We build machines that place components on circuit boards, and their board conveyors need a small gear motor that drives a short toothed belt.
It is supplied complete with its belt pulley, and also as a spare that is exchanged whole.

1. Volume is 4,000 a year, in the middle price range. The maker builds small precision motors and gearheads. It cuts involute teeth only, and assembles by hand with small presses.
2. Supply is 24 V on two wires from a reversing bridge that limits the current to 1.1 A. Rated input is 19 W.
3. The control is set for a motor speed of 4,000 rpm, a reduction of 14:1 and 45 mm of belt per output turn.
4. Output torque is 0.35 N m rated and 0.5 N m peak, in both directions.
5. The belt is AT3, 6 mm wide and guided by its other pulley. Its centreline lies 9.25 mm ahead of the mounting face.
6. The output must bear 150 N across at the belt, and 150 N pushed rearward along the shaft.
7. Boards creep up to a stopper. The motor must run smoothly at low speed, with at most 1 degree of output backlash and 0.03 mm of side play at the pulley.
8. It mounts on a metal bracket with a 20 mm opening and four M3 screws on a 24.5 mm circle, which enter the unit by up to 3.5 mm.
9. It must stay within 33 mm diameter, 140 mm length including terminals, and 320 g.
10. The machine's push-on connectors fit 2.8 x 0.5 mm blades, 16.8 mm apart.
11. At least 4.5 mm of bare 3 mm motor shaft must stand out at the rear for a later encoder.
12. With the supply off, the conveyor must turn by hand.
13. No grease may reach the boards.

## Design

**What the belt and the bridge ask for**

At 14:1 and 4,000 rpm the output turns at about 285 rpm. Rated output is 0.35 N m x 29.8 rad/s = 10.4 W from 19 W of input, so about 9 W becomes heat, and the metal bracket has to help carry it off. If the gears pass 80%, the motor must give 0.35 / (14 x 0.8) = 31 mN m. I design for 32.

The hardest load on the structure is the 150 N across the shaft, because the belt hangs out in front of the bracket. The hardest demand on the motor is the creep. An iron-cored rotor pulls from tooth to tooth as it passes the magnet, which is felt most at low speed. A brushless motor needs electronics that two wires from a reversing bridge don't provide. I choose a brushed motor with a coreless winding: no iron teeth turn past the magnet, so nothing cogs.

**Fourteen to one inside 33 mm**

One planetary stage of 14:1 needs a ring with 13 times the sun's teeth. With a 12-tooth sun at module 0.3, that ring is 156 x 0.3 = 46.8 mm across, too big. A spur train fits, but puts the whole output torque on one tooth pair: at a pitch radius of 10 mm, 0.5 N m is 50 N.

Two equal planetary stages do better. Each has a 24-tooth sun, three 21-tooth planets and a fixed 66-tooth ring. That gives 1 + 66/24 = 3.75 a stage and 14.06 in all, in a 30 mm case. At peak, each output planet's pin takes 0.5 / (3 x 0.00675) = 25 N, and each tooth contact half of that. Over 5.7 mm of shared face, the tooth root sees about 12.3 / (5.7 x 0.3 x 0.33) = 22 MPa.

The output planets and their sun are case-hardened 16MnCr5. The planets run in phosphor bronze bushes on hard 2.5 mm pins, at 25 / (2.52 x 5.8) = 1.7 MPa. The first planets turn much faster and carry less, so they are moulded in acetal for quiet running. The first carrier has no bearing: it floats among its planets, which lets them share the load. A hard washer separates it from the output stage, and a thrust plate closes the first stage at the rear.

Both ring gears are 42CrMo4, turned from tube. The broach must pass right through, so the registers at their ends are 22.4 mm, wider than the tooth spaces. Spigots centre the stack, dowels clock it, and four M2 screws clamp it. The peak reaction at the screw circle is 0.5 / 0.013 = 38 N. At a friction of 0.15 that takes about 64 N of preload per screw, a light load for M2 in 8.8, whose proof load is about 1,200 N.

**A belt that pulls ahead of its bearings**

A plain bush would be cheapest. Over the 10.8 mm available, a bush with 0.02 mm of clearance lets the pulley move 0.02 x (1 + 2 x 6.45 / 10.8) = 0.044 mm, above the limit. I use two shielded 696 ball bearings on either side of a shoulder in the front flange. The shoulder is 0.88 mm thick and the spacer between the inner rings nominally 0.80, which sets the pair back to back. The spacer is picked at assembly to leave 0 to 0.02 mm of end play.

Bearing centres are 5.8 mm apart, and the belt pulls 8.95 mm ahead of the front one. The front bearing therefore takes 150 x 14.75 / 5.8 = 381 N, against a usual static rating of about 670 N for this size. With the rearward push added, the equivalent load is 0.6 x 381 + 0.5 x 150 = 304 N, which is less, so the 381 N decides. The shaft bends at 150 x 8.95 / 21.2 = 63 MPa. In the circlip's groove it is 150 x 5.55 / 18.2 = 46 MPa, or about 140 with a notch factor of 3; 42CrMo4 yields at about 400 even when annealed. A rearward push goes through the circlip, shim and front bearing to the flange's shoulder. The clip bears on its groove at about 61 MPa.

The pulley needs 45 / 3 = 15 teeth. The maker's hobs can't cut a belt profile, so the pulley is turned from drawn toothed aluminium bar. It has no flanges, since the belt is guided elsewhere, and its 9.5 mm face leaves 1.75 mm on each side of the belt. An M2.5 set screw bears on a flat of the shaft.

**The motor, from the inside out**

A hollow neodymium magnet, 13.5 x 35 mm, is glued on a steel tube that stands out from the motor flange. The winding turns round it, with 0.35 mm of air inside and 0.25 mm outside. The housing returns the flux. With 0.61 T at the winding's mean radius of 7.9 mm, each side carries 4.8 mWb per metre, so a 3 mm steel wall sees 1.6 T at most.

I count on 42 mN m per ampere and 6.2 ohms, both still to be tested. Rated torque then takes 32 / 42 = 0.76 A, about 0.8 A with friction. At the bridge's 1.1 A the motor gives 46 mN m before its own friction, which is at most 0.046 x 14.06 x 0.8 = 0.52 N m at the output. Friction takes about 0.04 A of that current, which leaves 0.50 N m, and a warm magnet gives less.

The taps run straight from the winding's apexes to nine commutator bars, so the brushes must stand in line with the magnet's poles. I don't want to leave that to an assembler's eye. One pin in the flange enters a slot in the magnet. A second lies in a keyway of the housing, and the rear cap's key lies in the same keyway. The keyway sits over a pole, where the wall carries no flux.

The rotor disc is moulded in glass-filled PPS round the shaft and the bars. The rotor runs in two 683 bearings, held between brass collars and preloaded by a wave washer ahead of the front one. The shaft passes out at the rear for the encoder.

**Making, wiring, closing**

At 4,000 a year, tools pay where a shape would otherwise need much cutting: the zinc flange is die-cast, and the acetal planets, rotor disc and PBT rear cap are moulded. The flange and the cap get draft, and their bearing seats are machined afterwards. Most of the round steel parts and the aluminium adapter are turned.

Current enters at two tinned brass blades and passes through a pigtail, brush, bar and tap into the winding. The pigtails are soldered while the cap is still open. A leg spring presses each brush.

The rotor goes in from the rear, then the cap, and the housing's lip is rolled over it. The rear bearing, the collars and the pinion follow, and the adapter is screwed on. The output shaft, carrier and bearings are built into the flange, the greased gears are stacked behind it, and the motor is turned into mesh. The tie screws go in from the front, with their heads 2 mm below the mounting face. The pulley and the label come last.

**Check against the brief**

- Price: not costed.
- 24 V, 19 W and 4,000 rpm: to be tested.
- Reduction: met, 14.06:1. Belt feed: met, 45 mm. The groove must be checked against the belt before the bar is ordered.
- Torque: 0.36 N m rated and about 0.50 N m peak by calculation, with a cold magnet. The rated margin is thin, the peak has none, and both rest on 80% gear efficiency, so to be tested. Before release the winding needs more torque per ampere, with the speed at 24 V worked out again.
- Belt position: met, 9.25 mm.
- 150 N across and along: met by calculation, with 381 N on the front bearing against 670 N, and 140 MPa in the shaft against 400.
- Smooth creep: to be tested. Backlash is estimated at 0.75 degrees for nominal sizes, to which the tolerances of teeth and bores must still be added, and side play at 0.022 mm, both to be tested.
- Mounting: met, with a boss of 18.5 mm in the 20 mm opening and M3 threads 4 mm deep.
- Envelope: met, 30 mm diameter and 124.8 mm over pulley and blades. Mass is estimated at 285 g, to be weighed.
- Blades: met, 2.8 x 0.5 mm at 16.8 mm.
- Rear shaft: met, 5.3 mm bare behind the collar, including a 0.3 mm chamfer.
- Turning by hand: there is no brake or self-locking gear; the effort is to be tested.
- Grease: shields and spigoted joints hold it, but they aren't rubbing seals, so to be tested.

Three more weak spots stay open. The rolled cap means that worn brushes end the motor's life; they have 2.5 mm to wear, and the buyer must say how many hours that has to last. A sideways knock of about 4 N at its tip can bend a blade: 4 x 10.5 / 0.092 = 460 MPa where its 2.2 mm leg enters the cap. The cap needs a collar round each blade's root, which isn't in the model yet. And the gears rely on the bridge's current limit, so a supply without one could overload them; the label must state the 1.1 A.

design.py (build123d, millimetres) builds the pieces and their assembly, and ends with product, the parts list, where each made piece names the folder of its shop programs. Its other words: bodies: what moves as one, the first standing still; joins: how the copies of a body hold; joints: a tree, each at 0 in the pose drawn; flexible: thin and springy; couples: gears, screws, belts and cables; cables: drawn only; order: each copy with the way it comes from, and how far; show: about six seconds of the product at work; stands: false if it is held, hung or bolted down; mounted: what a wall, door or bench holds; planet: wheels on a carrier; part_of: the larger machine; yearly: how many are made in a year; spec: the ratings, loads, sizes and flows of such a product; drives: what moves each axis; tools: tool points with their payload; tolerances: datums, sizes and fits that matter, by piece. Part 1 of 2:

FILE: design.py
"""Conveyor gear motor of a placement machine: coreless DC motor, two planetary stages (14:1), AT3 pulley.

Each round piece is built about its own z axis, which points to the output. In the product that axis is x, and the mounting face is x = 0.
"""
import math

from build123d import *


# Outside, from the mounting face to the rear
GEAR_D = 30
FLANGE_L = 5.8
OUT_RING_L = 13.8
IN_RING_L = 7
ADAPTER_L = 13.2
MOTOR_RIM_D, MOTOR_RIM_L = 22.4, 0.6
MOTOR_D, HOUSING_L = 24, 49.2
CAP_D, CAP_L = 22.4, 5.7
STUB_L = 8
LABEL_L, LABEL_W, LABEL_T, LABEL_R = 37.5, 18, 0.1, 1.5
LABEL_GAP, LABEL_ANGLE = 5, 112

# Edges
SEAM = 0.15
LEAD_IN = 0.3
EDGE = 0.4
DRAFT = 1  # degrees

# Fits, on the diameter
PRESS, SEAT_PRESS = 0.015, 0.03  # ground in reamed: under 4 across, and above
TUBE_PRESS, HOUSING_PRESS, CAP_PRESS = 0.05, 0.04, 0.06
BEARING_PRESS, BEARING_SLIDE = 0.003, 0.012  # inner rings (bore 0/-0.008): tight on the output shaft, sliding on the motor shaft
BOND, GLUE = 0.02, 0.1  # gaps for retaining compound and for epoxy
PIN_BOND = 0.05  # drilled holes of the clocking pins, for retaining compound
SLIP, PILOT_PLAY = 0.03, 0.02

# Gears: both stages have the same teeth
MODULE, PRESSURE_ANGLE = 0.3, 20
SUN_TEETH, PLANET_TEETH, RING_TEETH, PLANETS = 24, 21, 66, 3
STEEL_BACKLASH, ACETAL_BACKLASH = 0.02, 0.04  # thinning of each tooth, held to 0.005 and 0.01 over pins; with the pins' play, 0.75 degrees at the output
RING_BORE = 19.3  # tips shortened to clear the planets' roots
PIN_CIRCLE = MODULE * (SUN_TEETH + PLANET_TEETH)
STAGE_RATIO = 1 + RING_TEETH / SUN_TEETH
FLOAT = 0.2  # end play of planets and first carrier
CARRIER_D, OUT_CARRIER_T, IN_CARRIER_T = 18.6, 3.9, 2.2
PIN_D, OUT_PIN_L, IN_PIN_L = 2.5, 10, 6  # ISO 8734, in reamed holes
OUT_PLANET_W, OUT_PLANET_BORE = 5.8, 3.5
BUSH_D, BUSH_BORE, BUSH_LEAD = OUT_PLANET_BORE + PRESS, PIN_D + 0.02, 0.15  # bronze on the hard pin, 1.7 MPa at peak torque
IN_PLANET_W, IN_PLANET_BORE = 3.6, PIN_D + 0.05
SUN_W, SUN_STUB_D = 6.3, 4.5
PINION_W, PINION_GAP, PINION_FLAT_DEPTH = 4, 0.6, 0.3  # the flat drives the pinion, and its shoulder stops it
PLATE_D, PLATE_BORE, PLATE_T = 22, 8.8, 0.5
WASHER_BORE, WASHER_T = 8, 0.3  # hard washer between the stages

# Gearhead case
SPIGOT_D = 22.4  # centres each ring on the next
LIP_D = SPIGOT_D - PILOT_PLAY
FLANGE_SPIGOT_L, LIP_L, ADAPTER_SPIGOT_L = 2.2, 1, 1
SPIGOT_ROOM = 0.1
CASE_BORE, ADAPTER_FLOOR = 21, 3
TIES, TIE_CIRCLE, TIE_ANGLE = 4, 26, 45
TIE_ANGLES = [TIE_ANGLE + k * 360 / TIES for k in range(TIES)]
M2, M2_PITCH, M2_CLEAR = 2, 0.4, 2.2
TIE_L, TIE_THREAD, TIE_DRILL = 30, 8.8, 9.8  # the screws enter 6.7, and the thread is full to 7.8
DOWEL_D, DOWEL_ANGLE, DOWEL_OUT = 2, 22.5, 1.8  # clocks the stack
SHORT_DOWEL_L, LONG_DOWEL_L = 6, 16
DOWEL_HOLE_L, DOWEL_MOUTH = 2.6, 2.4
PIN_TAPER = 0.1

# Front flange. Mounting face: 4 x M3, 4 deep
MOUNTS, MOUNT_CIRCLE, M3, M3_PITCH, MOUNT_THREAD, MOUNT_DRILL = 4, 24.5, 3, 0.5, 4, 4.9
BOSS_D, BOSS_L = 18.5, 2.8
RECESS_W, RECESS_DEPTH = 0.6, 0.15
RIM_R = 0.7
NOTCH_W, NOTCH_DEPTH = 4.6, 3.3
MARKS, MARK_D, MARK_CIRCLE, MARK_DEPTH = 8, 2.8, 23.8, 0.15  # ejector pads
POCKET_CIRCLE, POCKET_W, POCKET_L, POCKET_DEPTH = 25.4, 2.2, 3.6, 3.6  # cores out the rim
CORE_DRAFT = 2  # degrees
OUT_BEARING = (6, 15, 5)  # 696, shielded, clearance C3: bore, outside, width
OUT_SEAT_D, SHOULDER_D = OUT_BEARING[1] + BOND, 13.2
RING_OFFSET = 0.04  # the shoulder holds each outer ring this far outward of its inner ring, which takes up the pair's play, back to back
SPACER_D, SPACER_BORE = 8.6, 6.1  # between the inner rings; its length is picked at assembly, and sets the pair's end play

# Output shaft and pulley. Pulley: AT3 (ISO 17396), thin ribs between wide, flat grooves
SHAFT_D, SHAFT_OUT = 6, 18.7
SHAFT_COLLAR_D, SHAFT_COLLAR_L, SHAFT_SEAT_D = 7.8, 0.4, 7
FLAT_L, FLAT_DEPTH, TIP_CHAMFER = 10, 0.5, 0.7
CENTRE_D, CENTRE_L, CENTRE_MOUTH = 1.6, 2.5, 2.4
OUT_SHIM = (6, 12, 1)  # DIN 988, made up at assembly to fill the gap between inner ring and circlip
CLIP_T, CLIP_GROOVE_D, CLIP_GROOVE_W = 0.7, 5.7, 0.8  # DIN 471
CLIP_LUG, CLIP_BACK, CLIP_EYE, CLIP_LUG_W, CLIP_GAP = 2.7, 1.3, 1.2, 2.4, 1.5
PULLEY_TEETH, PULLEY_D, PULLEY_W = 15, 13.9, 9.5
GROOVE_FLOOR, GROOVE_DEPTH, GROOVE_ANGLE, GROOVE_R, RIB_R = 1.65, 1, 50, 0.25, 0.15
FIRST_GROOVE = -4  # degrees from the set screw
HUB_D, HUB_L = 11.5, 5
SET_D, SET_PITCH, SET_L, SET_FROM_END, SET_ANGLE = 2.5, 0.45, 4, 2.6, 15

# Motor
HOUSING_BORE = 18  # the wall returns half of the magnet's flux on each side: 4.8 mWb a metre in 3 mm, 1.6 T at most
FLANGE_SEAT_D, FLANGE_SEAT_L = 19.6, 4.2  # ahead of the magnet, for the motor flange
LIP_T, LIP_OVER, CAP_RIM_L = 0.4, 0.3, 2.6  # the housing's rear lip centres the cap's rim, and is rolled over it at 45 degrees
CAP_SEAT_D = MOTOR_D - 2 * LIP_T
# Commutation. A turn of the skew winding has its apex on its magnetic axis, and each tap runs straight from an apex to its bar: so the brushes stand in line with the poles.
# A pin clocks the magnet's poles to the flange, a second the flange to the housing's keyway, and the cap's key, in line with the brushes, lies in that keyway
KEYWAY_W, KEYWAY_TO, KEY_TO, KEY_L = 2.1, 11, 10.9, 3  # the key finds its way before the cap's rim is pressed
KEY_PIN_L, KEY_PIN_Z = 6, -2.6
POLE_PIN_D, POLE_PIN_L, POLE_PIN_R, POLE_PIN_SINK = 1.5, 8, 6, 0.2
POLE_SLOT_W, POLE_SLOT_DEPTH = 1.6, 1.6
MOTOR_PILOT_D, MOTOR_PILOT_L = 10, 1
MOTOR_FLANGE_L, MOTOR_HUB_D, MOTOR_HUB_L = 4.5, 9.6, 2.5
MOTOR_SCREWS, MOTOR_SCREW_CIRCLE, MOTOR_SCREW_L, MOTOR_SCREW_HOLE = 3, 16, 6, 2.4
MOTOR_SCREW_ANGLE = 90  # from the keyway
MOTOR_BEARING = (3, 7, 3)  # 683, shielded
MOTOR_SEAT_D = MOTOR_BEARING[1] + BOND
TUBE_D, TUBE_BORE, TUBE_SPIGOT_D, TUBE_SPIGOT_L = 8, 4, 6, 4.5
MAGNET_D, MAGNET_BORE, MAGNET_L = 13.5, 8.05, 35  # 0.61 T in the winding
WINDING_D, WINDING_BORE, WINDING_L = 17.5, 14.2, 39.5
COIL_TURNS, COIL_WIRE = 65, 0.22  # from tap to tap; a turn links 0.234 mWb, which gives 42 mN m/A at 6.2 ohm
MOTOR_SHAFT_D = MOTOR_BEARING[0] - BEARING_SLIDE
COLLAR_BORE, PINION_BORE = MOTOR_SHAFT_D - PRESS, MOTOR_SHAFT_D + BOND
ROTOR_FLAT_L, ROTOR_FLAT_DEPTH, ROTOR_FLAT_FROM = 6, 0.5, 2  # keys the rotor disc
COLLAR_D, COLLAR_L = 5.5, 1.7
MOTOR_SHIM = (3, 5, 0.5)  # bears on the inner ring only
WAVE_WASHER, WAVE_FREE, WAVE_GAP = (3.1, 5, 0.1), 0.7, 0.5  # one wave, 2.4 N as fitted
DISC_GAP, DISC_T, DISC_STOP_D, DISC_STOP_L = 1.1, 3.1, 15.4, 0.9
# Commutator: the bars are moulded into the disc and its hub by their dovetails; the track is then turned, which leaves the risers
BARS, COMMUTATOR_D, BAR_L, BAR_SUNK, BAR_SLIT = 9, 6.4, 8, 2.3, 0.4
RISER_D, RISER_L = 6.9, 1.2
BAR_BACK, DOVETAIL_FOOT, DOVETAIL_NECK, DOVETAIL_W = 2.65, 2.3, 0.45, 0.75
CORE_D, CORE_LIP = 5.8, 0.8  # the hub stays below the track, and closes over the dovetails' ends
TAP_GROOVE_W, TAP_GROOVE_DEPTH = 0.8, 0.4  # each tap lies in line with its bar, which clocks the winding

# Rear cap
CAP_BOSS_D, CAP_BOSS_L, CAP_R = 9.5, 1, 0.5
CAP_NOTCH_ANGLE, CAP_NOTCH_W, CAP_NOTCH_DEPTH, CAP_NOTCH_CIRCLE, CAP_NOTCH_R = 53, 3.4, 1.2, 19, 0.6  # to either side of each tab
CAP_FLOOR, CAP_BORE = 2.4, 19.1
CAP_SHOULDER_D, CAP_SHOULDER_T = 6.2, 0.4
COVER_D, COVER_BORE, COVER_T, COVER_SEAT_D = 19.8, 7.8, 0.5, 20

# Brush gear. A leg spring presses each brush with 0.28 N when new and 0.21 N after 2.5 of wear: 47 to 35 kPa
BRUSH_W, BRUSH_H, BRUSH_L, BRUSH_CROWN, BRUSH_PLAY = 2, 3, 5.4, 2.5, 0.1
BRUSH_ANGLE = 90  # from the tabs, for the brushes and the cap's key alike
GUIDE_FLOOR, GUIDE_WALL, GUIDE_FROM = 1.6, 1.1, 3.6
GUIDE_STEP, GUIDE_LOW = 5.1, 1.2  # outside the step the walls are low, for spring and pigtail
POST_CIRCLE, POST_ANGLE, POST_D, POST_FOOT_D, POST_RIB = 14.6, 45, 2.4, 3.2, 1.6
GUARD_CIRCLE, GUARD_D = 11.4, 1.6  # keeps the pigtail off the commutator
SPRING_WIRE, SPRING_D, SPRING_PITCH, SPRING_COILS, SPRING_FREE = 0.25, 3, 0.28, 4, 108  # mean diameter, whole turns, degrees wound up
SPRING_LEAN, SPRING_TAIL_ANGLE = 14, -50  # of the finger on a new brush, and of the leg that bears on the cap's wall
FINGER_L, FINGER_PAST, FINGER_R = 2.4, 1, 0.6
PIGTAIL, PIGTAIL_FROM_BACK, PIGTAIL_RISE, PIGTAIL_BEND = 0.4, 0.8, 0.5, 2

# Tabs: 2.8 x 0.5 blade terminals (DIN 46244)
TAB_W, TAB_T, TAB_L, TAB_HOLE, TAB_SPACING, TAB_ANGLE = 2.8, 0.5, 10.5, 1.3, 16.8, 12
TAB_ROOT_W, TAB_ROOT_L = 4.2, 1.5
TAB_LEG_W, TAB_PLAY = 2.2, 0.1
EYE_D, EYE_FROM_END = 0.7, 0.9  # the pigtail is soldered in here
LUG_W, LUG_L = 0.8, 0.8  # staked down on the cap's floor

# Ball bearings: each ring's share of the section, and the shields
RING_SHARE, SHIELD_DEPTH, SHIELD_GAP = 0.31, 0.3, 0.1

# The line of the brushes, the keyway and the magnet's poles
POLE_ANGLE = TAB_ANGLE + BRUSH_ANGLE

# Places along the axis
X_OUT_RING = -FLANGE_L - OUT_RING_L
X_IN_RING = X_OUT_RING - IN_RING_L
X_MOTOR = X_IN_RING - ADAPTER_L
X_CAP = X_MOTOR - MOTOR_RIM_L - HOUSING_L
X_REAR = X_CAP - CAP_L
X_HUB = -FLANGE_L - FLANGE_SPIGOT_L
X_OUT_CARRIER = X_HUB - SHAFT_COLLAR_L - OUT_CARRIER_T
X_OUT_PINS = X_OUT_CARRIER + OUT_CARRIER_T - OUT_PIN_L
X_OUT_PLANETS = X_OUT_CARRIER - FLOAT - OUT_PLANET_W
X_SUN = X_OUT_PINS - FLOAT - WASHER_T
X_IN_CARRIER = X_SUN - IN_CARRIER_T
X_PLATE = X_IN_RING + ADAPTER_SPIGOT_L
X_PINION = X_IN_CARRIER - PINION_GAP - PINION_W
X_CLIP = BOSS_L + OUT_SHIM[2]
X_PULLEY = X_CLIP + CLIP_T
X_MAGNET = X_MOTOR - MOTOR_FLANGE_L - MOTOR_HUB_L
X_DISC = X_MAGNET - MAGNET_L - DISC_GAP - DISC_T
X_STUB = X_REAR - STUB_L
MOTOR_SHAFT_L = X_PINION + PINION_W - X_STUB
SPACER_L = BOSS_L - X_HUB - 2 * OUT_BEARING[2]
OUT_SEAT_L = OUT_BEARING[2] - RING_OFFSET
TRACK_L = BAR_L - BAR_SUNK - RISER_L
CORE_L = BAR_L - BAR_SUNK + CORE_LIP
Z_ROTOR_FLAT = X_DISC - CORE_L + ROTOR_FLAT_FROM - X_STUB
PULLEY_L = PULLEY_W + HUB_L
PLATE_RECESS = ADAPTER_SPIGOT_L + PLATE_T + SPIGOT_ROOM
Z_FLOOR = CAP_FLOOR - CAP_L
Z_GUIDE = Z_FLOOR + GUIDE_FLOOR
Z_COVER = Z_GUIDE + BRUSH_H + BRUSH_PLAY
Z_BRUSH = Z_GUIDE + BRUSH_H / 2
BRUSH_BACK = COMMUTATOR_D / 2 + BRUSH_L
TAB_LEG_L = CAP_L + Z_BRUSH + PIGTAIL_RISE + EYE_FROM_END

UP = (Align.CENTER, Align.CENTER, Align.MIN)
DOWN = (Align.CENTER, Align.CENTER, Align.MAX)


def polar(radius, angle):
    return radius * math.cos(math.radians(angle)), radius * math.sin(math.radians(angle))


def heading(angle):
    return Vector(*polar(1, angle))


def lean(depth):
    """How far a drafted wall leans over this depth."""
    return depth * math.tan(math.radians(DRAFT))


def rim(builder, d, z):
    """The edges of a piece that lie on the circle of diameter d about its axis, at height z."""
    circles = builder.edges().filter_by(GeomType.CIRCLE)
    return [e for e in circles if abs(2 * e.radius - d) < 0.005 and (e.arc_center - Vector(0, 0, z)).length < 0.005]


def tip_d(teeth):
    return MODULE * (teeth + 2)


def involute_outline(teeth, inner_d, outer_d, thinning):
    """Involute teeth between two circles; the first stands on +x."""
    pitch_r, alpha = MODULE * teeth / 2, math.radians(PRESSURE_ANGLE)
    base_r = pitch_r * math.cos(alpha)
    half_at_base = (math.pi * MODULE / 2 - thinning) / (2 * pitch_r) + math.tan(alpha) - alpha
    first, last = (math.sqrt(max((d / 2 / base_r) ** 2 - 1, 0)) for d in (inner_d, outer_d))
    rolls = [math.sqrt(first**2 + (last**2 - first**2) * k / 4) for k in range(5)]
    flank = [(base_r * math.hypot(1, t), math.degrees(half_at_base - t + math.atan(t))) for t in rolls]
    (foot_r, foot), (_, tip), step = flank[0], flank[-1], 360 / teeth
    with BuildSketch() as outline:
        with BuildLine():
            for angle in (k * step for k in range(teeth)):
                for side in (-1, 1):
                    Spline([polar(r, angle + side * half) for r, half in flank])
                    if first == 0:
                        Line(polar(inner_d / 2, angle + side * foot), polar(foot_r, angle + side * foot))
                CenterArc((0, 0), outer_d / 2, angle - tip, 2 * tip)
                CenterArc((0, 0), inner_d / 2, angle + foot, step - 2 * foot)
        make_face()
    return outline.sketch


def gear_outline(teeth, backlash):
    return involute_outline(teeth, MODULE * (teeth - 2.5), tip_d(teeth), backlash)


def ring_outline():
    """The room inside a ring gear, which is the broach's section."""
    return involute_outline(RING_TEETH, RING_BORE, MODULE * (RING_TEETH + 2.5), -STEEL_BACKLASH)


def tapped_hole(d, pitch, thread, drilled, point=0):
    """The room of a blind tapped hole below z = 0; point is the drill's angle, 0 if it is flat."""
    core = (d - pitch) / 2
    tip = core / math.tan(math.radians(point / 2)) if point else 0
    with BuildPart() as hole:
        with BuildSketch(Plane.XZ):
            Polygon((0, 0), (0, -drilled - tip), (core, -drilled), (core, -thread), (d / 2, -thread), (d / 2, 0), align=None)
        revolve(axis=Axis.Z)
    return hole.part


# ---------------------------------------------------------------- gearhead case

def flange_casting(stock=0):
    """The flange before its bores are cut; stock is left on the rear face and spigot. Origin: the mounting face."""
    with BuildPart() as casting:
        Cone(GEAR_D / 2 + lean(stock), GEAR_D / 2 - lean(FLANGE_L), FLANGE_L + stock, align=DOWN)
        fillet(casting.edges().group_by(Axis.Z)[-1], RIM_R)
        with BuildSketch():
            Circle(BOSS_D / 2 + RECESS_W)
        extrude(amount=-RECESS_DEPTH, mode=Mode.SUBTRACT)
        with Locations((0, 0, -RECESS_DEPTH)):
            Cone(BOSS_D / 2, BOSS_D / 2 - lean(BOSS_L + RECESS_DEPTH), BOSS_L + RECESS_DEPTH, align=UP)
        chamfer(casting.edges().group_by(Axis.Z)[-1], EDGE)
        fillet(rim(casting, BOSS_D, -RECESS_DEPTH), EDGE)
        with BuildSketch():
            with PolarLocations((TIE_CIRCLE + NOTCH_W) / 2, TIES, TIE_ANGLE):
                SlotCenterToCenter(NOTCH_W, NOTCH_W)
        extrude(amount=-NOTCH_DEPTH, taper=CORE_DRAFT, mode=Mode.SUBTRACT)
        with PolarLocations(MARK_CIRCLE / 2, MARKS, 180 / MARKS):
            Cylinder(MARK_D / 2, MARK_DEPTH, align=DOWN, mode=Mode.SUBTRACT)
        with BuildSketch(Plane.XY.offset(-FLANGE_L - stock)):
            with PolarLocations(POCKET_CIRCLE / 2, MARKS - 1, DOWEL_ANGLE + 360 / MARKS, 360 - 360 / MARKS):
                SlotOverall(POCKET_L, POCKET_W, rotation=90)
        extrude(amount=POCKET_DEPTH + stock, taper=CORE_DRAFT, mode=Mode.SUBTRACT)
        with Locations((*polar(TIE_CIRCLE / 2, DOWEL_ANGLE), -FLANGE_L - stock)):
            Cone(DOWEL_MOUTH / 2, M2_CLEAR / 2, DOWEL_HOLE_L + stock, align=UP, mode=Mode.SUBTRACT)
    return casting.part


def make_front_flange():
    seat_d, seat_l = OUT_SEAT_D, OUT_SEAT_L
    with BuildPart() as flange:
        add(flange_casting())
        with Locations((0, 0, X_HUB)):
            Cylinder(LIP_D / 2, FLANGE_SPIGOT_L, align=UP)
            Cylinder(seat_d / 2, seat_l, align=UP, mode=Mode.SUBTRACT)
        with Locations((0, 0, BOSS_L)):
            CounterBoreHole(SHOULDER_D / 2, seat_d / 2, seat_l)
        chamfer(rim(flange, seat_d, BOSS_L) + rim(flange, seat_d, X_HUB) + rim(flange, LIP_D, X_HUB), LEAD_IN)
        chamfer(rim(flange, GEAR_D, -FLANGE_L), SEAM)
        with PolarLocations(TIE_CIRCLE / 2, TIES, TIE_ANGLE):
            Hole(M2_CLEAR / 2)
        with PolarLocations(MOUNT_CIRCLE / 2, MOUNTS):
            add(tapped_hole(M3, M3_PITCH, MOUNT_THREAD, MOUNT_DRILL), mode=Mode.SUBTRACT)
    return flange.part


def make_output_ring_gear():
    with BuildPart() as ring:
        Cylinder(GEAR_D / 2, OUT_RING_L, align=UP)
        Cylinder(SPIGOT_D / 2, LIP_L + SPIGOT_ROOM, align=UP, mode=Mode.SUBTRACT)
        with Locations((0, 0, OUT_RING_L)):
            Cylinder(SPIGOT_D / 2, FLANGE_SPIGOT_L + SPIGOT_ROOM, align=DOWN, mode=Mode.SUBTRACT)
        chamfer([e for d in (GEAR_D, SPIGOT_D) for z in (0, OUT_RING_L) for e in rim(ring, d, z)], SEAM)
        with PolarLocations(TIE_CIRCLE / 2, TIES, TIE_ANGLE):
            Hole(M2_CLEAR / 2)
        with Locations(polar(TIE_CIRCLE / 2, DOWEL_ANGLE)):
            Hole((DOWEL_D + SLIP) / 2)
        extrude(ring_outline(), amount=OUT_RING_L, dir=(0, 0, 1), mode=Mode.SUBTRACT)
    return ring.part


def make_input_ring_gear():
    with BuildPart() as ring:
        Cylinder(GEAR_D / 2, IN_RING_L, align=UP)
        with Locations((0, 0, IN_RING_L)):
            Cylinder(LIP_D / 2, LIP_L, align=UP)
            Cylinder(CASE_BORE / 2, LIP_L, align=UP, mode=Mode.SUBTRACT)
        Cylinder(SPIGOT_D / 2, PLATE_RECESS, align=UP, mode=Mode.SUBTRACT)
        chamfer(rim(ring, GEAR_D, 0) + rim(ring, GEAR_D, IN_RING_L) + rim(ring, SPIGOT_D, 0), SEAM)
        chamfer(rim(ring, LIP_D, IN_RING_L + LIP_L), LEAD_IN)
        with PolarLocations(TIE_CIRCLE / 2, TIES, TIE_ANGLE):
            Hole(M2_CLEAR / 2)
        with Locations(polar(TIE_CIRCLE / 2, DOWEL_ANGLE)):
            Hole(M2_CLEAR / 2)
        extrude(ring_outline(), amount=IN_RING_L, dir=(0, 0, 1), mode=Mode.SUBTRACT)
    return ring.part


def make_motor_adapter():
    with BuildPart() as adapter:
        Cylinder(GEAR_D / 2, ADAPTER_L, align=UP)
        Cylinder(LIP_D / 2, ADAPTER_L + ADAPTER_SPIGOT_L, align=UP)
        with Locations((0, 0, ADAPTER_L + ADAPTER_SPIGOT_L)):
            CounterBoreHole(MOTOR_PILOT_D / 2, CASE_BORE / 2, ADAPTER_L + ADAPTER_SPIGOT_L - ADAPTER_FLOOR)
        chamfer(rim(adapter, GEAR_D, 0), EDGE)
        chamfer(rim(adapter, GEAR_D, ADAPTER_L), SEAM)
        chamfer(rim(adapter, MOTOR_PILOT_D, 0) + rim(adapter, LIP_D, ADAPTER_L + ADAPTER_SPIGOT_L), LEAD_IN)
        with PolarLocations(MOTOR_SCREW_CIRCLE / 2, MOTOR_SCREWS, POLE_ANGLE + MOTOR_SCREW_ANGLE):
            Hole(MOTOR_SCREW_HOLE / 2)
        with Locations((0, 0, ADAPTER_L)):
            with PolarLocations(TIE_CIRCLE / 2, TIES, TIE_ANGLE):
                add(tapped_hole(M2, M2_PITCH, TIE_THREAD, TIE_DRILL, 140), mode=Mode.SUBTRACT)
            with Locations(*[polar(TIE_CIRCLE / 2, a) for a in (*TIE_ANGLES, DOWEL_ANGLE)]):
                Cylinder(M2_CLEAR / 2, DOWEL_HOLE_L, align=DOWN, mode=Mode.SUBTRACT)
    return adapter.part


def make_thrust_plate():
    with BuildPart() as plate:
        Cylinder(PLATE_D / 2, PLATE_T, align=UP)
        Hole(PLATE_BORE / 2)
    return plate.part


# ---------------------------------------------------------------- gear train

def pinion_bore():
    """The shaft's flatted end, with room for the retaining compound."""
    with BuildSketch() as bore:
        Circle(PINION_BORE / 2)
        with Locations((PINION_BORE / 2 - PINION_FLAT_DEPTH, 0)):
            Rectangle(PINION_BORE, PINION_BORE, align=(Align.MIN, Align.CENTER), mode=Mode.SUBTRACT)
    return bore.sketch


def make_motor_pinion():
    with BuildPart() as pinion:
        extrude(gear_outline(SUN_TEETH, STEEL_BACKLASH), amount=PINION_W, dir=(0, 0, 1))
        extrude(pinion_bore(), amount=PINION_W, dir=(0, 0, 1), mode=Mode.SUBTRACT)
    return pinion.part


def make_sun_gear():
    with BuildPart() as sun:
        extrude(gear_outline(SUN_TEETH, STEEL_BACKLASH), amount=SUN_W, dir=(0, 0, 1))
        Cylinder((SUN_STUB_D + SEAT_PRESS) / 2, IN_CARRIER_T, align=DOWN)
        chamfer(rim(sun, SUN_STUB_D + SEAT_PRESS, -IN_CARRIER_T), LEAD_IN)
    return sun.part


def make_input_planet():
    with BuildPart() as planet:
        extrude(gear_outline(PLANET_TEETH, ACETAL_BACKLASH), amount=IN_PLANET_W, dir=(0, 0, 1))
        Hole(IN_PLANET_BORE / 2)
    return planet.part


def make_output_planet():
    with BuildPart() as planet:
        extrude(gear_outline(PLANET_TEETH, STEEL_BACKLASH), amount=OUT_PLANET_W, dir=(0, 0, 1))
        Hole(OUT_PLANET_BORE / 2)
        chamfer(rim(planet, OUT_PLANET_BORE, 0) + rim(planet, OUT_PLANET_BORE, OUT_PLANET_W), LEAD_IN)
    return planet.part


def make_planet_bush():
    with BuildPart() as bush:
        add(sleeve(BUSH_BORE, BUSH_D, OUT_PLANET_W))
        chamfer(rim(bush, BUSH_D, OUT_PLANET_W), BUSH_LEAD)
    return bush.part


def make_stage_washer():
    return sleeve(WASHER_BORE, CARRIER_D, WASHER_T)


def carrier(thickness, bore):
    with BuildPart() as disc:
        Cylinder(CARRIER_D / 2, thickness, align=UP)
        Hole(bore / 2)
        chamfer(rim(disc, CARRIER_D, thickness) + rim(disc, bore, thickness), LEAD_IN)
        with PolarLocations(PIN_CIRCLE / 2, PLANETS):
            Hole((PIN_D - PRESS) / 2)
    return disc.part


def make_input_carrier():
    return carrier(IN_CARRIER_T, SUN_STUB_D)


def make_output_carrier():
    return carrier(OUT_CARRIER_T, SHAFT_SEAT_D)


def make_output_shaft():
    """Origin: the shoulder that the rear bearing stands on."""
    tip, groove, back = SHAFT_OUT - X_HUB, X_CLIP + CLIP_T - CLIP_GROOVE_W - X_HUB, SHAFT_COLLAR_L + OUT_CARRIER_T
    with BuildPart() as shaft:
        Cylinder((SHAFT_SEAT_D + SEAT_PRESS) / 2, back, align=DOWN)
        Cylinder(SHAFT_COLLAR_D / 2, SHAFT_COLLAR_L, align=DOWN)
        Cylinder((SHAFT_D + BEARING_PRESS) / 2, groove, align=UP)
        Cylinder(CLIP_GROOVE_D / 2, tip, align=UP)
        with Locations((0, 0, tip)):
            Cylinder((SHAFT_D - SLIP) / 2, tip - groove - CLIP_GROOVE_W, align=DOWN)
            CounterSinkHole(CENTRE_D / 2, CENTRE_MOUTH / 2, CENTRE_L, 60)
        chamfer(rim(shaft, SHAFT_SEAT_D + SEAT_PRESS, -back), LEAD_IN)
        chamfer(rim(shaft, SHAFT_D - SLIP, tip), TIP_CHAMFER)
        with Locations((SHAFT_D / 2 - FLAT_DEPTH, 0, tip)):
            Box(SHAFT_D, SHAFT_D, FLAT_L, align=(Align.MIN, Align.CENTER, Align.MAX), mode=Mode.SUBTRACT)
    return shaft.part


def make_bearing_spacer():
    return sleeve(SPACER_BORE, SPACER_D, SPACER_L)


def pulley_outline():
    """The section of the toothed bar."""
    root_r = PULLEY_D / 2 - GROOVE_DEPTH
    corner = Vector(math.sqrt(root_r**2 - GROOVE_FLOOR**2 / 4), GROOVE_FLOOR / 2)
    mouth = corner + heading(GROOVE_ANGLE / 2) * 1.5 * GROOVE_DEPTH
    with BuildSketch() as groove:
        with BuildLine():
            ThreePointArc((corner.X, -corner.Y), (root_r, 0), corner)
            Polyline(corner, mouth, (mouth.X, -mouth.Y), (corner.X, -corner.Y))
        make_face()
        fillet(groove.vertices().group_by(Axis.X)[0], GROOVE_R)
    with BuildSketch() as outline:
        Circle(PULLEY_D / 2)
        with PolarLocations(0, PULLEY_TEETH, FIRST_GROOVE):
            add(groove.sketch, mode=Mode.SUBTRACT)
        fillet([v for v in outline.vertices() if math.hypot(v.X, v.Y) > PULLEY_D / 2 - RIB_R], RIB_R)
    return outline.sketch


def make_pulley():
    with BuildPart() as pulley:
        extrude(pulley_outline(), amount=PULLEY_W, dir=(0, 0, 1))
        Cylinder(HUB_D / 2, PULLEY_L, align=UP)
        Hole(SHAFT_D / 2)
        chamfer(rim(pulley, HUB_D, PULLEY_L) + rim(pulley, SHAFT_D, 0), LEAD_IN)
        with BuildSketch(Plane.YZ):
            with Locations((0, PULLEY_L - SET_FROM_END)):
                Circle(SET_D / 2)
        extrude(amount=HUB_D / 2, mode=Mode.SUBTRACT)
    return pulley.part


# ---------------------------------------------------------------- stator

def housing_blank():
    """The housing with its lip still straight. Origin: level with the edge that the lip is rolled to; the keyway lies on x, over a pole, where the wall carries no flux."""
    with BuildPart() as blank:
        Cylinder(MOTOR_D / 2, HOUSING_L, align=UP)
        with Locations((0, 0, HOUSING_L)):
            CounterBoreHole(HOUSING_BORE / 2, FLANGE_SEAT_D / 2, FLANGE_SEAT_L)
        Cylinder(MOTOR_D / 2, LIP_OVER, align=DOWN)
        Cylinder(CAP_SEAT_D / 2, 2 * CAP_RIM_L, mode=Mode.SUBTRACT)
        chamfer(rim(blank, MOTOR_D, HOUSING_L) + rim(blank, FLANGE_SEAT_D, HOUSING_L) + rim(blank, HOUSING_BORE, CAP_RIM_L), LEAD_IN)
        Box(KEYWAY_TO, KEYWAY_W, HOUSING_L, align=(Align.MIN, Align.CENTER, Align.MIN), mode=Mode.SUBTRACT)
    return blank.part


def make_motor_housing():
    with BuildPart() as housing:
        add(housing_blank())
        Cylinder(MOTOR_D / 2, 2 * LIP_T, mode=Mode.SUBTRACT)
        with BuildSketch(Plane.XZ):
            edge, knee = Vector(CAP_D / 2, 0), Vector(MOTOR_D / 2, LIP_T * (1 - math.tan(math.pi / 8)))
            Polygon(edge, edge + Vector(polar(LIP_T, -45)), knee, (MOTOR_D / 2, LIP_T), (CAP_SEAT_D / 2, LIP_T), align=None)
        revolve(axis=Axis.Z)
    return housing.part


def make_motor_flange():
    """Origin: the motor's front face. The key pin stands out along x; the pole pin lies opposite."""
    seat_d, seat_l = MOTOR_SEAT_D, MOTOR_BEARING[2]
    with BuildPart() as flange:
        Cylinder(MOTOR_RIM_D / 2, MOTOR_RIM_L, align=DOWN)
        Cylinder((FLANGE_SEAT_D + HOUSING_PRESS) / 2, MOTOR_FLANGE_L, align=DOWN)
        Cylinder(MOTOR_HUB_D / 2, MOTOR_FLANGE_L + MOTOR_HUB_L, align=DOWN)
        Cylinder((MOTOR_PILOT_D - PILOT_PLAY) / 2, MOTOR_PILOT_L, align=UP)
        with Locations((0, 0, MOTOR_PILOT_L)):
            CounterBoreHole(TUBE_SPIGOT_D / 2, seat_d / 2, seat_l)
        chamfer(rim(flange, MOTOR_PILOT_D - PILOT_PLAY, MOTOR_PILOT_L) + rim(flange, seat_d, MOTOR_PILOT_L), LEAD_IN)
        chamfer(rim(flange, FLANGE_SEAT_D + HOUSING_PRESS, -MOTOR_FLANGE_L) + rim(flange, TUBE_SPIGOT_D, -MOTOR_FLANGE_L - MOTOR_HUB_L), LEAD_IN)
        with PolarLocations(MOTOR_SCREW_CIRCLE / 2, MOTOR_SCREWS, MOTOR_SCREW_ANGLE):
            Hole(M2 / 2)
        with Locations((-POLE_PIN_R, 0)):
            Hole((POLE_PIN_D + PIN_BOND) / 2)
        with BuildSketch(Plane.YZ.offset(KEY_TO - KEY_PIN_L)):
            with Locations((0, KEY_PIN_Z)):
                Circle((DOWEL_D + PIN_BOND) / 2)
        extrude(amount=KEY_PIN_L, mode=Mode.SUBTRACT)
    return flange.part


def make_magnet_tube():
    with BuildPart() as tube:
        Cylinder(TUBE_D / 2, MAGNET_L, align=DOWN)
        Cylinder((TUBE_SPIGOT_D + TUBE_PRESS) / 2, TUBE_SPIGOT_L, align=UP)
        Hole(TUBE_BORE / 2)
        chamfer(rim(tube, TUBE_SPIGOT_D + TUBE_PRESS, TUBE_SPIGOT_L) + rim(tube, TUBE_D, -MAGNET_L), LEAD_IN)
    return tube.part


def make_label():
    with BuildPart() as label:
        with BuildSketch(Plane.XZ):
            with Locations((MOTOR_D / 2, 0)):
                Rectangle(LABEL_T, LABEL_L, align=(Align.MIN, Align.MAX))
        revolve(axis=Axis.Z, revolution_arc=math.degrees(2 * LABEL_W / MOTOR_D))
        fillet([e for e in label.edges().filter_by(GeomType.LINE) if e.length < 2 * LABEL_T], LABEL_R)
    return label.part


# ---------------------------------------------------------------- rotor

def make_motor_shaft():
    with BuildPart() as shaft:
        Cylinder(MOTOR_SHAFT_D / 2, MOTOR_SHAFT_L, align=UP)
        chamfer(shaft.edges().filter_by(GeomType.CIRCLE), LEAD_IN)
        for depth, start, length in ((ROTOR_FLAT_DEPTH, Z_ROTOR_FLAT, ROTOR_FLAT_L), (PINION_FLAT_DEPTH, MOTOR_SHAFT_L - PINION_W, PINION_W)):
            with Locations((MOTOR_SHAFT_D / 2 - depth, 0, start)):
                Box(MOTOR_SHAFT_D, MOTOR_SHAFT_D, length, align=(Align.MIN, Align.CENTER, Align.MIN), mode=Mode.SUBTRACT)
    return shaft.part


def make_collar():
    with BuildPart() as collar:
        Cylinder(COLLAR_D / 2, COLLAR_L, align=UP)
        Hole(COLLAR_BORE / 2)
        chamfer(rim(collar, COLLAR_BORE, 0) + rim(collar, COLLAR_BORE, COLLAR_L), LEAD_IN)
    return collar.part


def bar_outline():
    """The drawn section of a commutator bar: a round face at the riser's height, a slit's half on each side and a dovetail below."""
    apex, half = BAR_SLIT / 2 / math.sin(math.pi / BARS), 180 / BARS
    with BuildSketch() as outline:
        Circle(RISER_D / 2)
        with Locations((apex, 0)):
            Polygon((0, 0), polar(RISER_D, -half), polar(RISER_D, half), align=None, mode=Mode.INTERSECT)
        Rectangle(2 * BAR_BACK, RISER_D, mode=Mode.SUBTRACT)
        Polygon((DOVETAIL_FOOT, -DOVETAIL_W / 2), (BAR_BACK, -DOVETAIL_NECK / 2), (BAR_BACK, DOVETAIL_NECK / 2), (DOVETAIL_FOOT, DOVETAIL_W / 2), align=None)
    return outline.sketch


def bar_blank():
    """The bar as it stands in the mould."""
    with BuildPart() as blank:
        extrude(bar_outline(), amount=BAR_L, dir=(0, 0, 1))
    return blank.part


def make_commutator_bar():
    with BuildPart() as bar:
        add(bar_blank())
        with BuildSketch():
            Circle(RISER_D)
            Circle(COMMUTATOR_D / 2, mode=Mode.SUBTRACT)
        extrude(amount=TRACK_L, mode=Mode.SUBTRACT)
    return bar.part


def make_rotor_disc():
    """Origin: the rear face, from which the hub stands out."""
    seat_d = WINDING_BORE - GLUE
    with BuildPart() as disc:
        Cylinder(seat_d / 2, DISC_T, align=UP)
        Cylinder(DISC_STOP_D / 2, DISC_STOP_L, align=UP)
        Cylinder(CORE_D / 2, CORE_L, align=DOWN)
        chamfer(rim(disc, seat_d, DISC_T), LEAD_IN)
        with PolarLocations(RISER_D / 2 + EDGE, BARS):
            Box(DISC_STOP_D, TAP_GROOVE_W, TAP_GROOVE_DEPTH, align=(Align.MIN, Align.CENTER, Align.MIN), mode=Mode.SUBTRACT)
        with Locations((0, 0, BAR_SUNK - BAR_L)), PolarLocations(0, BARS):
            add(bar_blank(), mode=Mode.SUBTRACT)
        with Locations((0, 0, X_STUB - X_DISC)):
            add(make_motor_shaft(), mode=Mode.SUBTRACT)
    return disc.part


# ---------------------------------------------------------------- rear cap and brush gear

def cap_bore(z):
    """The cap's inside diameter at this height."""
    return CAP_BORE + 2 * lean(z - Z_FLOOR)


def make_rear_cap():
    """Origin: level with the edge of the housing's lip. The tabs lie on x; the key lies in line with the brushes."""
    seat_d, seat_l = MOTOR_SEAT_D, MOTOR_BEARING[2]
    channel, rim_d, into_wall = BRUSH_W + BRUSH_PLAY, CAP_SEAT_D + CAP_PRESS, COVER_SEAT_D / 2
    with BuildPart() as cap:
        Cone(CAP_D / 2 - lean(CAP_L), CAP_D / 2, CAP_L, align=DOWN)
        fillet(cap.edges().group_by(Axis.Z)[0], CAP_R)
        Cylinder(CAP_BOSS_D / 2, CAP_L + CAP_BOSS_L, align=DOWN)
        with BuildSketch(Plane.XZ):
            Polygon((0, 0), (CAP_D / 2, 0), (rim_d / 2, (rim_d - CAP_D) / 2), (rim_d / 2, CAP_RIM_L), (0, CAP_RIM_L), align=None)
        revolve(axis=Axis.Z)
        chamfer(rim(cap, rim_d, CAP_RIM_L), LEAD_IN)
        with BuildSketch(Plane((0, 0, CAP_RIM_L), x_dir=heading(BRUSH_ANGLE + 90), z_dir=heading(BRUSH_ANGLE))) as key:
            Rectangle(DOWEL_D, KEY_L, align=(Align.CENTER, Align.MIN))
            chamfer(key.vertices().group_by(Axis.Y)[-1], LEAD_IN)
        extrude(amount=KEY_TO)
        with Locations((0, 0, Z_COVER)):
            Cylinder(COVER_SEAT_D / 2, CAP_RIM_L + KEY_L, align=UP, mode=Mode.SUBTRACT)
        with Locations((0, 0, Z_FLOOR)):
            Cone(CAP_BORE / 2, cap_bore(Z_COVER) / 2, Z_COVER - Z_FLOOR, align=UP, mode=Mode.SUBTRACT)
            Cylinder(CAP_BOSS_D / 2, CAP_SHOULDER_T, align=UP)
        # brush guides
        for to, top in ((into_wall, Z_GUIDE + GUIDE_LOW), (GUIDE_STEP, Z_COVER)):
            with BuildSketch(Plane.XY.offset(Z_FLOOR)):
                with PolarLocations(GUIDE_FROM, 2, BRUSH_ANGLE):
                    Rectangle(to - GUIDE_FROM, channel + 2 * GUIDE_WALL, align=(Align.MIN, Align.CENTER))
            extrude(amount=top - Z_FLOOR, taper=DRAFT)
        with BuildSketch(Plane.XY.offset(Z_GUIDE)):
            Rectangle(CAP_BORE - 2 * EDGE, channel, rotation=BRUSH_ANGLE)
        extrude(amount=Z_COVER - Z_GUIDE, taper=-DRAFT / 2, mode=Mode.SUBTRACT)
        # spring posts on their feet, and the pigtails' guards
        with BuildSketch(Plane.XY.offset(Z_FLOOR)):
            with PolarLocations(POST_CIRCLE / 2, 2, BRUSH_ANGLE + POST_ANGLE):
                Circle(POST_FOOT_D / 2)
                Rectangle(into_wall - POST_CIRCLE / 2, POST_RIB, align=(Align.MIN, Align.CENTER))
        extrude(amount=Z_BRUSH - SPRING_WIRE / 2 - Z_FLOOR)
        for circle, angle, d in ((POST_CIRCLE, POST_ANGLE, POST_D), (GUARD_CIRCLE, -POST_ANGLE, GUARD_D)):
            with Locations((0, 0, Z_FLOOR)), PolarLocations(circle / 2, 2, BRUSH_ANGLE + angle):
                Cone(d / 2 + lean(Z_COVER - Z_FLOOR), d / 2, Z_COVER - Z_FLOOR, align=UP)
        # bearing seat, tab slots and rim notches
        Hole(CAP_SHOULDER_D / 2)
        with Locations((0, 0, -CAP_L - CAP_BOSS_L)):
            Cylinder(seat_d / 2, seat_l, align=UP, mode=Mode.SUBTRACT)
        chamfer(rim(cap, seat_d, -CAP_L - CAP_BOSS_L), LEAD_IN)
        with BuildSketch(Plane.XY.offset(Z_FLOOR)):
            with PolarLocations(TAB_SPACING / 2, 2):
                Rectangle(TAB_T + TAB_PLAY, TAB_LEG_W + TAB_PLAY)
        extrude(amount=-CAP_FLOOR, mode=Mode.SUBTRACT)
        for angle in (tab + side * CAP_NOTCH_ANGLE for tab in (0, 180) for side in (-1, 1)):
            with BuildSketch(Plane((*polar(CAP_NOTCH_CIRCLE / 2, angle), -CAP_L), x_dir=(*polar(1, angle + 90), 0), z_dir=(*polar(1, angle), 0))):
                RectangleRounded(CAP_NOTCH_W, 2 * CAP_NOTCH_DEPTH, CAP_NOTCH_R)
            extrude(amount=CAP_NOTCH_W, mode=Mode.SUBTRACT)
    return cap.part


def tab_blank():
    """The tab before staking. Origin: the underside at the shoulder. The leg runs along -x into the cap, the blade along +x."""
    with BuildPart() as tab:
        with BuildSketch() as flat:
            Rectangle(TAB_LEG_L, TAB_LEG_W, align=(Align.MAX, Align.CENTER))
            chamfer(flat.vertices().group_by(Axis.X)[0], LEAD_IN)
            Rectangle(TAB_ROOT_L, TAB_ROOT_W, align=(Align.MIN, Align.CENTER))
            chamfer(flat.vertices().group_by(Axis.X)[-1], (TAB_ROOT_W - TAB_W) / 2)
            Rectangle(TAB_L - TAB_W / 2, TAB_W, align=(Align.MIN, Align.CENTER))
            with Locations((TAB_L - TAB_W / 2, 0)):
                Circle(TAB_W / 2)
                Circle(TAB_HOLE / 2, mode=Mode.SUBTRACT)
            with Locations((EYE_FROM_END - TAB_LEG_L, 0)):
                Circle(EYE_D / 2, mode=Mode.SUBTRACT)
        extrude(amount=TAB_T)
    return tab.part


def make_terminal_tab():
    """Both edges of the leg are shaved down into lugs that bear on the cap's floor."""
    shaved_l = TAB_LEG_L - CAP_FLOOR - LUG_L
    shaved_w = LUG_W * LUG_L / shaved_l
    with BuildPart() as tab:
        add(tab_blank())
        with BuildSketch():
            with Locations((-CAP_FLOOR, 0)):
                Rectangle(LUG_L, TAB_LEG_W + 2 * LUG_W, align=(Align.MAX, Align.CENTER))
        extrude(amount=TAB_T)
        with BuildSketch():
            with Locations((-TAB_LEG_L, -TAB_LEG_W / 2), (-TAB_LEG_L, TAB_LEG_W / 2)):
                Rectangle(shaved_l, 2 * shaved_w, align=(Align.MIN, Align.CENTER))
        extrude(amount=TAB_T, mode=Mode.SUBTRACT)
    return tab.part


def make_brush():
    """Origin: on the motor's axis, level with the brush's middle. The back is crowned for the spring's finger."""
    with BuildPart() as brush:
        with BuildSketch():
            with Locations((BRUSH_BACK - BRUSH_CROWN, 0)):
                Circle(BRUSH_CROWN)
            Rectangle(BRUSH_BACK - BRUSH_CROWN, BRUSH_W, align=(Align.MIN, Align.CENTER))
            Rectangle(4 * BRUSH_BACK, BRUSH_W, mode=Mode.INTERSECT)
        extrude(amount=BRUSH_H / 2, both=True)
        with Locations((0, 0, BRUSH_H / 2)):
            CounterSinkHole(COMMUTATOR_D / 2, COMMUTATOR_D / 2 + LEAD_IN, counter_sink_angle=90)  # leads the commutator in
    return brush.part


def spring_run():
    """The spring's centre line in the brush's frame: the finger's tip, the knee's angle, the shank's length, the degrees wound and the tail's length."""
    post, along = heading(POST_ANGLE) * POST_CIRCLE / 2, SPRING_LEAN + 90
    tip = Vector(BRUSH_BACK - BRUSH_CROWN, 0) + heading(SPRING_LEAN) * (BRUSH_CROWN + SPRING_WIRE / 2) - heading(along) * FINGER_PAST
    across = post - (tip + heading(along) * FINGER_L + heading(along + 90) * FINGER_R)
    shank = math.sqrt(across.length**2 - (SPRING_D / 2 + FINGER_R) ** 2)
    way = math.degrees(math.atan2(across.Y, across.X) + math.atan2(SPRING_D / 2 + FINGER_R, shank))
    wound = 360 * SPRING_COILS + way - SPRING_TAIL_ANGLE
    leaves = post + heading(SPRING_TAIL_ANGLE + 90) * SPRING_D / 2
    wall, ahead = (cap_bore(Z_BRUSH + SPRING_PITCH * wound / 360) - SPRING_WIRE) / 2, leaves.dot(heading(SPRING_TAIL_ANGLE))
    return tip, way - along, shank, wound, math.sqrt(wall**2 - leaves.length**2 + ahead**2) - ahead


def make_brush_spring():
    """As fitted, in the brush's frame. Its load winds it tighter."""
    tip, knee, shank, wound, tail = spring_run()
    post, along, rise, steps = heading(POST_ANGLE) * POST_CIRCLE / 2, SPRING_LEAN + 90, SPRING_PITCH * wound / 360, 2 * round(wound / 90)
    with BuildPart() as spring:
        with BuildLine() as wire:
            finger = PolarLine(tip, FINGER_L, along)
            bend = JernArc(finger @ 1, finger % 1, FINGER_R, knee)
            PolarLine(bend @ 1, shank, along + knee)
            coil = [Vector(0, 0, rise * k / steps) + post + heading(along + knee + 90 - wound * k / steps) * SPRING_D / 2 for k in range(steps + 1)]
            for k in range(0, steps, 2):
                ThreePointArc(coil[k:k + 3])
            Line(coil[-1], coil[-1] + heading(SPRING_TAIL_ANGLE) * tail)
        with BuildSketch(Plane(tip, z_dir=heading(along))):
            Circle(SPRING_WIRE / 2)
        sweep(path=wire.wire(), transition=Transition.TRANSFORMED)
    return spring.part


def make_brush_cover():
    return sleeve(COVER_BORE, COVER_D, COVER_T)


# ---------------------------------------------------------------- bought parts

def sleeve(bore, outside, length):
    with BuildPart() as part:
        Cylinder(outside / 2, length, align=UP)
        Hole(bore / 2)
    return part.part


def make_magnet():
    """Magnetised along x. The slot in its front end marks the north pole, and takes the pole pin."""
    with BuildPart() as magnet:
        add(sleeve(MAGNET_BORE, MAGNET_D, MAGNET_L))
        with Locations((0, 0, MAGNET_L)):
            Box(MAGNET_D, POLE_SLOT_W, POLE_SLOT_DEPTH, align=(Align.MAX, Align.CENTER, Align.MAX), mode=Mode.SUBTRACT)
    return magnet.part


def make_winding():
    return sleeve(WINDING_BORE, WINDING_D, WINDING_L)


def make_inner_ring(bore, outside, width):
    return sleeve(bore, bore + RING_SHARE * (outside - bore), width)

def make_outer_ring(bore, outside, width):
    """With its balls and shields."""
    with BuildPart() as ring:
        add(sleeve(outside - RING_SHARE * (outside - bore), outside, width))
        with Locations((0, 0, SHIELD_DEPTH)):
            add(sleeve(bore + RING_SHARE * (outside - bore) + SHIELD_GAP, outside, width - 2 * SHIELD_DEPTH))
    return ring.part


def make_shim(bore, outside, thickness):
    return sleeve(bore + 2 * SLIP, outside, thickness)


def make_wave_washer(bore, outside, thickness):
    """At its free height; its crown stands on z = 0."""
    with BuildPart() as washer:
        with BuildSketch(Plane.XZ):
            with BuildLine():
                for z in (0, thickness):
                    ThreePointArc((-outside / 2, WAVE_FREE - thickness + z), (0, z), (outside / 2, WAVE_FREE - thickness + z))
                for x in (-outside / 2, outside / 2):
                    Line((x, WAVE_FREE - thickness), (x, WAVE_FREE))
            make_face()
        extrude(amount=outside, both=True)
        Cylinder((outside - SLIP) / 2, 4 * WAVE_FREE, mode=Mode.INTERSECT)
        Hole(bore / 2)
    return washer.part


def make_pin(d, length):
    with BuildPart() as pin:
        Cylinder(d / 2, length, align=UP)
        chamfer(pin.edges().filter_by(GeomType.CIRCLE), LEAD_IN, PIN_TAPER, reference=pin.faces().filter_by(GeomType.CYLINDER)[0])
    return pin.part


def make_circlip():
    inner, across = CLIP_GROOVE_D / 2, (CLIP_GAP + CLIP_LUG_W) / 2
    down = math.sqrt((inner + CLIP_LUG - CLIP_EYE) ** 2 - across**2)
    with BuildPart() as clip:
        with BuildSketch() as flat:
            with Locations((0, 0.2 * CLIP_BACK)):
                Circle(inner + 0.8 * CLIP_BACK)
            with Locations((-across, -0.6 * inner), (across, -0.6 * inner)):
                Rectangle(CLIP_LUG_W, inner + CLIP_LUG, align=(Align.CENTER, Align.MAX))
            Circle(inner + CLIP_LUG, mode=Mode.INTERSECT)
            Circle(inner, mode=Mode.SUBTRACT)
            Rectangle(CLIP_GAP, inner + 2 * CLIP_LUG, align=(Align.CENTER, Align.MAX), mode=Mode.SUBTRACT)
            fillet(flat.vertices(), 0.15 * CLIP_BACK)
            with Locations((-across, -down), (across, -down)):
                Circle(CLIP_EYE / 2, mode=Mode.SUBTRACT)
        extrude(amount=CLIP_T)
    return clip.part


def make_tie_screw(head_d=3.8, head_l=1.3, slot_w=0.5, slot_depth=0.6):
    """ISO 1207 M2."""
    with BuildPart() as screw:
        Cylinder(head_d / 2, head_l, align=UP)
        fillet(rim(screw, head_d, head_l), EDGE)
        Cylinder(M2 / 2, TIE_L, align=DOWN)
        chamfer(rim(screw, M2, -TIE_L), 0.6 * M2_PITCH)
        with Locations((0, 0, head_l)):
            Box(slot_w, 2 * head_d, slot_depth, align=DOWN, mode=Mode.SUBTRACT)
    return screw.part


def make_motor_screw(head_d=3.8, head_l=2, key=1.5, key_depth=1.1):
    """ISO 4762 M2."""
    with BuildPart() as screw:
        Cylinder(head_d / 2, head_l, align=UP)
        Cylinder(M2 / 2, MOTOR_SCREW_L, align=DOWN)
        chamfer(rim(screw, head_d, head_l) + rim(screw, M2, -MOTOR_SCREW_L), 0.5 * M2_PITCH)
        with BuildSketch(Plane.XY.offset(head_l)):
            RegularPolygon(key / 2, 6, major_radius=False)
        extrude(amount=-key_depth, mode=Mode.SUBTRACT)
    return screw.part


def make_set_screw(key=1.3, key_depth=1.56):
    """ISO 4026 M2.5."""
    with BuildPart() as screw:
        Cylinder(SET_D / 2, SET_L, align=DOWN)
        chamfer(rim(screw, SET_D, -SET_L), LEAD_IN)
        with BuildSketch():
            RegularPolygon(key / 2, 6, major_radius=False)
        extrude(amount=-key_depth, mode=Mode.SUBTRACT)
    return screw.part


# ---------------------------------------------------------------- assembly

AXIS = Plane(origin=(0, 0, GEAR_D / 2), x_dir=(0, 1, 0), z_dir=(1, 0, 0)).location
OUTWARD = Rot(0, 90, 0)  # turns a piece's z from along the axis to away from it
PLANET_ANGLES = [k * 360 / PLANETS for k in range(PLANETS)]
MOTOR_SCREW_ANGLES = [POLE_ANGLE + MOTOR_SCREW_ANGLE + k * 360 / MOTOR_SCREWS for k in range(MOTOR_SCREWS)]
BAR_ANGLES = [k * 360 / BARS for k in range(BARS)]
TAB_ANGLES = [TAB_ANGLE, TAB_ANGLE + 180]
BRUSH_ANGLES = [POLE_ANGLE, POLE_ANGLE + 180]
X_OUT_BEARINGS = [BOSS_L - OUT_BEARING[2], X_HUB]
X_OUTER_RINGS = [BOSS_L - OUT_SEAT_L, X_HUB - RING_OFFSET]
X_MOTOR_BEARINGS = [X_MOTOR + MOTOR_PILOT_L - MOTOR_BEARING[2], X_REAR - CAP_BOSS_L]
X_SHIM = X_MOTOR + MOTOR_PILOT_L
X_COLLARS = [X_SHIM + MOTOR_SHIM[2] + WAVE_GAP, X_REAR - CAP_BOSS_L - COLLAR_L]
X_BRUSH = X_CAP + Z_BRUSH
X_WINDING = X_DISC + DISC_STOP_L


def at(x, angle=0, radius=0):
    """A place x along the axis, turned about it from +y toward +z, and radius off it."""
    return AXIS * Rot(0, 0, angle) * Pos(radius, 0, x)


def point(x, angle=0, radius=0):
    return list(at(x, angle, radius).position)


def radial(angle):
    return [0, *polar(1, angle)]


if __name__ == "__main__":
    in_planet, out_planet, bar, tab = make_input_planet(), make_output_planet(), make_commutator_bar(), make_terminal_tab()
    in_pin, out_pin, spring = make_pin(PIN_D, IN_PIN_L), make_pin(PIN_D, OUT_PIN_L), make_brush_spring()
    assembly = Compound(children=[
        at(0) * make_front_flange(),  # Front flange-1
        at(X_OUT_RING) * make_output_ring_gear(),  # Output ring gear-1
        at(X_IN_RING) * make_input_ring_gear(),  # Input ring gear-1
        at(X_MOTOR) * make_motor_adapter(),  # Motor adapter-1
        at(X_PLATE) * make_thrust_plate(),  # Thrust plate-1
        at(DOWEL_OUT - FLANGE_L - SHORT_DOWEL_L, DOWEL_ANGLE, TIE_CIRCLE / 2) * make_pin(DOWEL_D, SHORT_DOWEL_L),  # Short dowel-1
        at(X_IN_RING - DOWEL_OUT, DOWEL_ANGLE, TIE_CIRCLE / 2) * make_pin(DOWEL_D, LONG_DOWEL_L),  # Long dowel-1
        *[at(-NOTCH_DEPTH, a, TIE_CIRCLE / 2) * make_tie_screw() for a in TIE_ANGLES],  # Tie screw, thread lock
        *[at(x) * make_outer_ring(*OUT_BEARING) for x in X_OUTER_RINGS],  # Output bearing outer ring
        *[at(x) * make_inner_ring(*OUT_BEARING) for x in X_OUT_BEARINGS],  # Output bearing inner ring
        at(X_HUB, SET_ANGLE) * make_output_shaft(),  # Output shaft-1
        at(X_HUB + OUT_BEARING[2]) * make_bearing_spacer(),  # Bearing spacer-1
        at(BOSS_L) * make_shim(*OUT_SHIM),  # Output shim-1
        at(X_CLIP) * make_circlip(),  # Circlip-1
        at(X_PULLEY, SET_ANGLE) * make_pulley(),  # Timing pulley-1
        at(X_PULLEY + PULLEY_L - SET_FROM_END, SET_ANGLE, SHAFT_D / 2 - FLAT_DEPTH + SET_L) * OUTWARD * make_set_screw(),  # Set screw, thread lock-1
        at(X_OUT_CARRIER) * make_output_carrier(),  # Output carrier-1
        *[at(X_OUT_PINS, a, PIN_CIRCLE / 2) * out_pin for a in PLANET_ANGLES],  # Output planet pin
        *[at(X_OUT_PLANETS, a, PIN_CIRCLE / 2) * out_planet for a in PLANET_ANGLES],  # Output planet gear
        *[at(X_OUT_PLANETS, a, PIN_CIRCLE / 2) * make_planet_bush() for a in PLANET_ANGLES],  # Planet bush
        at(X_SUN) * make_stage_washer(),  # Stage washer-1
        at(X_SUN) * make_sun_gear(),  # Sun gear-1
        at(X_IN_CARRIER) * make_input_carrier(),  # Input carrier-1
        *[at(X_SUN - IN_PIN_L, a, PIN_CIRCLE / 2) * in_pin for a in PLANET_ANGLES],  # Input planet pin
        *[at(X_IN_CARRIER - FLOAT - IN_PLANET_W, a, PIN_CIRCLE / 2) * in_planet for a in PLANET_ANGLES],  # Input planet gear
        at(X_PINION) * make_motor_pinion(),  # Motor pinion-1
        *[at(X_MOTOR + ADAPTER_FLOOR, a, MOTOR_SCREW_CIRCLE / 2) * make_motor_screw() for a in MOTOR_SCREW_ANGLES],  # Motor screw, thread lock
        at(X_MOTOR, POLE_ANGLE) * make_motor_flange(),  # Motor flange-1
        at(X_MOTOR + KEY_PIN_Z, POLE_ANGLE, KEY_TO - KEY_PIN_L) * OUTWARD * make_pin(DOWEL_D, KEY_PIN_L),  # Key pin-1
        at(X_MOTOR - POLE_PIN_SINK - POLE_PIN_L, POLE_ANGLE, -POLE_PIN_R) * make_pin(POLE_PIN_D, POLE_PIN_L),  # Pole pin-1
        at(X_CAP, POLE_ANGLE) * make_motor_housing(),  # Motor housing-1
        at(X_MOTOR - LABEL_GAP, LABEL_ANGLE - math.degrees(LABEL_W / MOTOR_D)) * make_label(),  # Label-1
        at(X_MAGNET) * make_magnet_tube(),  # Magnet tube-1
        at(X_MAGNET - MAGNET_L, POLE_ANGLE) * make_magnet(),  # Stator magnet-1
        *[at(x) * make_outer_ring(*MOTOR_BEARING) for x in X_MOTOR_BEARINGS],  # Motor bearing outer ring
        *[at(x) * make_inner_ring(*MOTOR_BEARING) for x in X_MOTOR_BEARINGS],  # Motor bearing inner ring
        at(X_STUB) * make_motor_shaft(),  # Motor shaft-1
        at(X_SHIM) * make_shim(*MOTOR_SHIM),  # Motor shim-1
        at(X_SHIM + MOTOR_SHIM[2]) * make_wave_washer(*WAVE_WASHER),  # Wave washer-1
        *[at(x) * make_collar() for x in X_COLLARS],  # Collar
        at(X_DISC) * make_rotor_disc(),  # Rotor disc-1
        at(X_WINDING) * make_winding(),  # Rotor winding-1
        *[at(X_DISC + BAR_SUNK - BAR_L, a) * bar for a in BAR_ANGLES],  # Commutator bar
        at(X_CAP, TAB_ANGLE) * make_rear_cap(),  # Rear cap-1
        *[at(X_REAR, a, (TAB_SPACING + TAB_T) / 2) * Rot(180, 0, 0) * Rot(0, -90, 0) * tab for a in TAB_ANGLES],  # Terminal tab
        *[at(X_BRUSH, a) * make_brush() for a in BRUSH_ANGLES],  # Carbon brush
        *[at(X_BRUSH, a) * spring for a in BRUSH_ANGLES],  # Brush spring
        at(X_CAP + Z_COVER) * make_brush_cover(),  # Brush cover-1
    ])


def copies(name, count):
    return [f"{name}-{k + 1}" for k in range(count)]


def made(folder, material, finish, **more):
    return {"folder": folder, "material": material, "finish": finish, **more}


def pin(d, length, grams):
    return {"bought": f"hardened dowel pin {d} m6 x {length}, steel, ISO 8734", "material": "hardened steel, 60 HRC", "finish": "ground steel", "grams": grams}
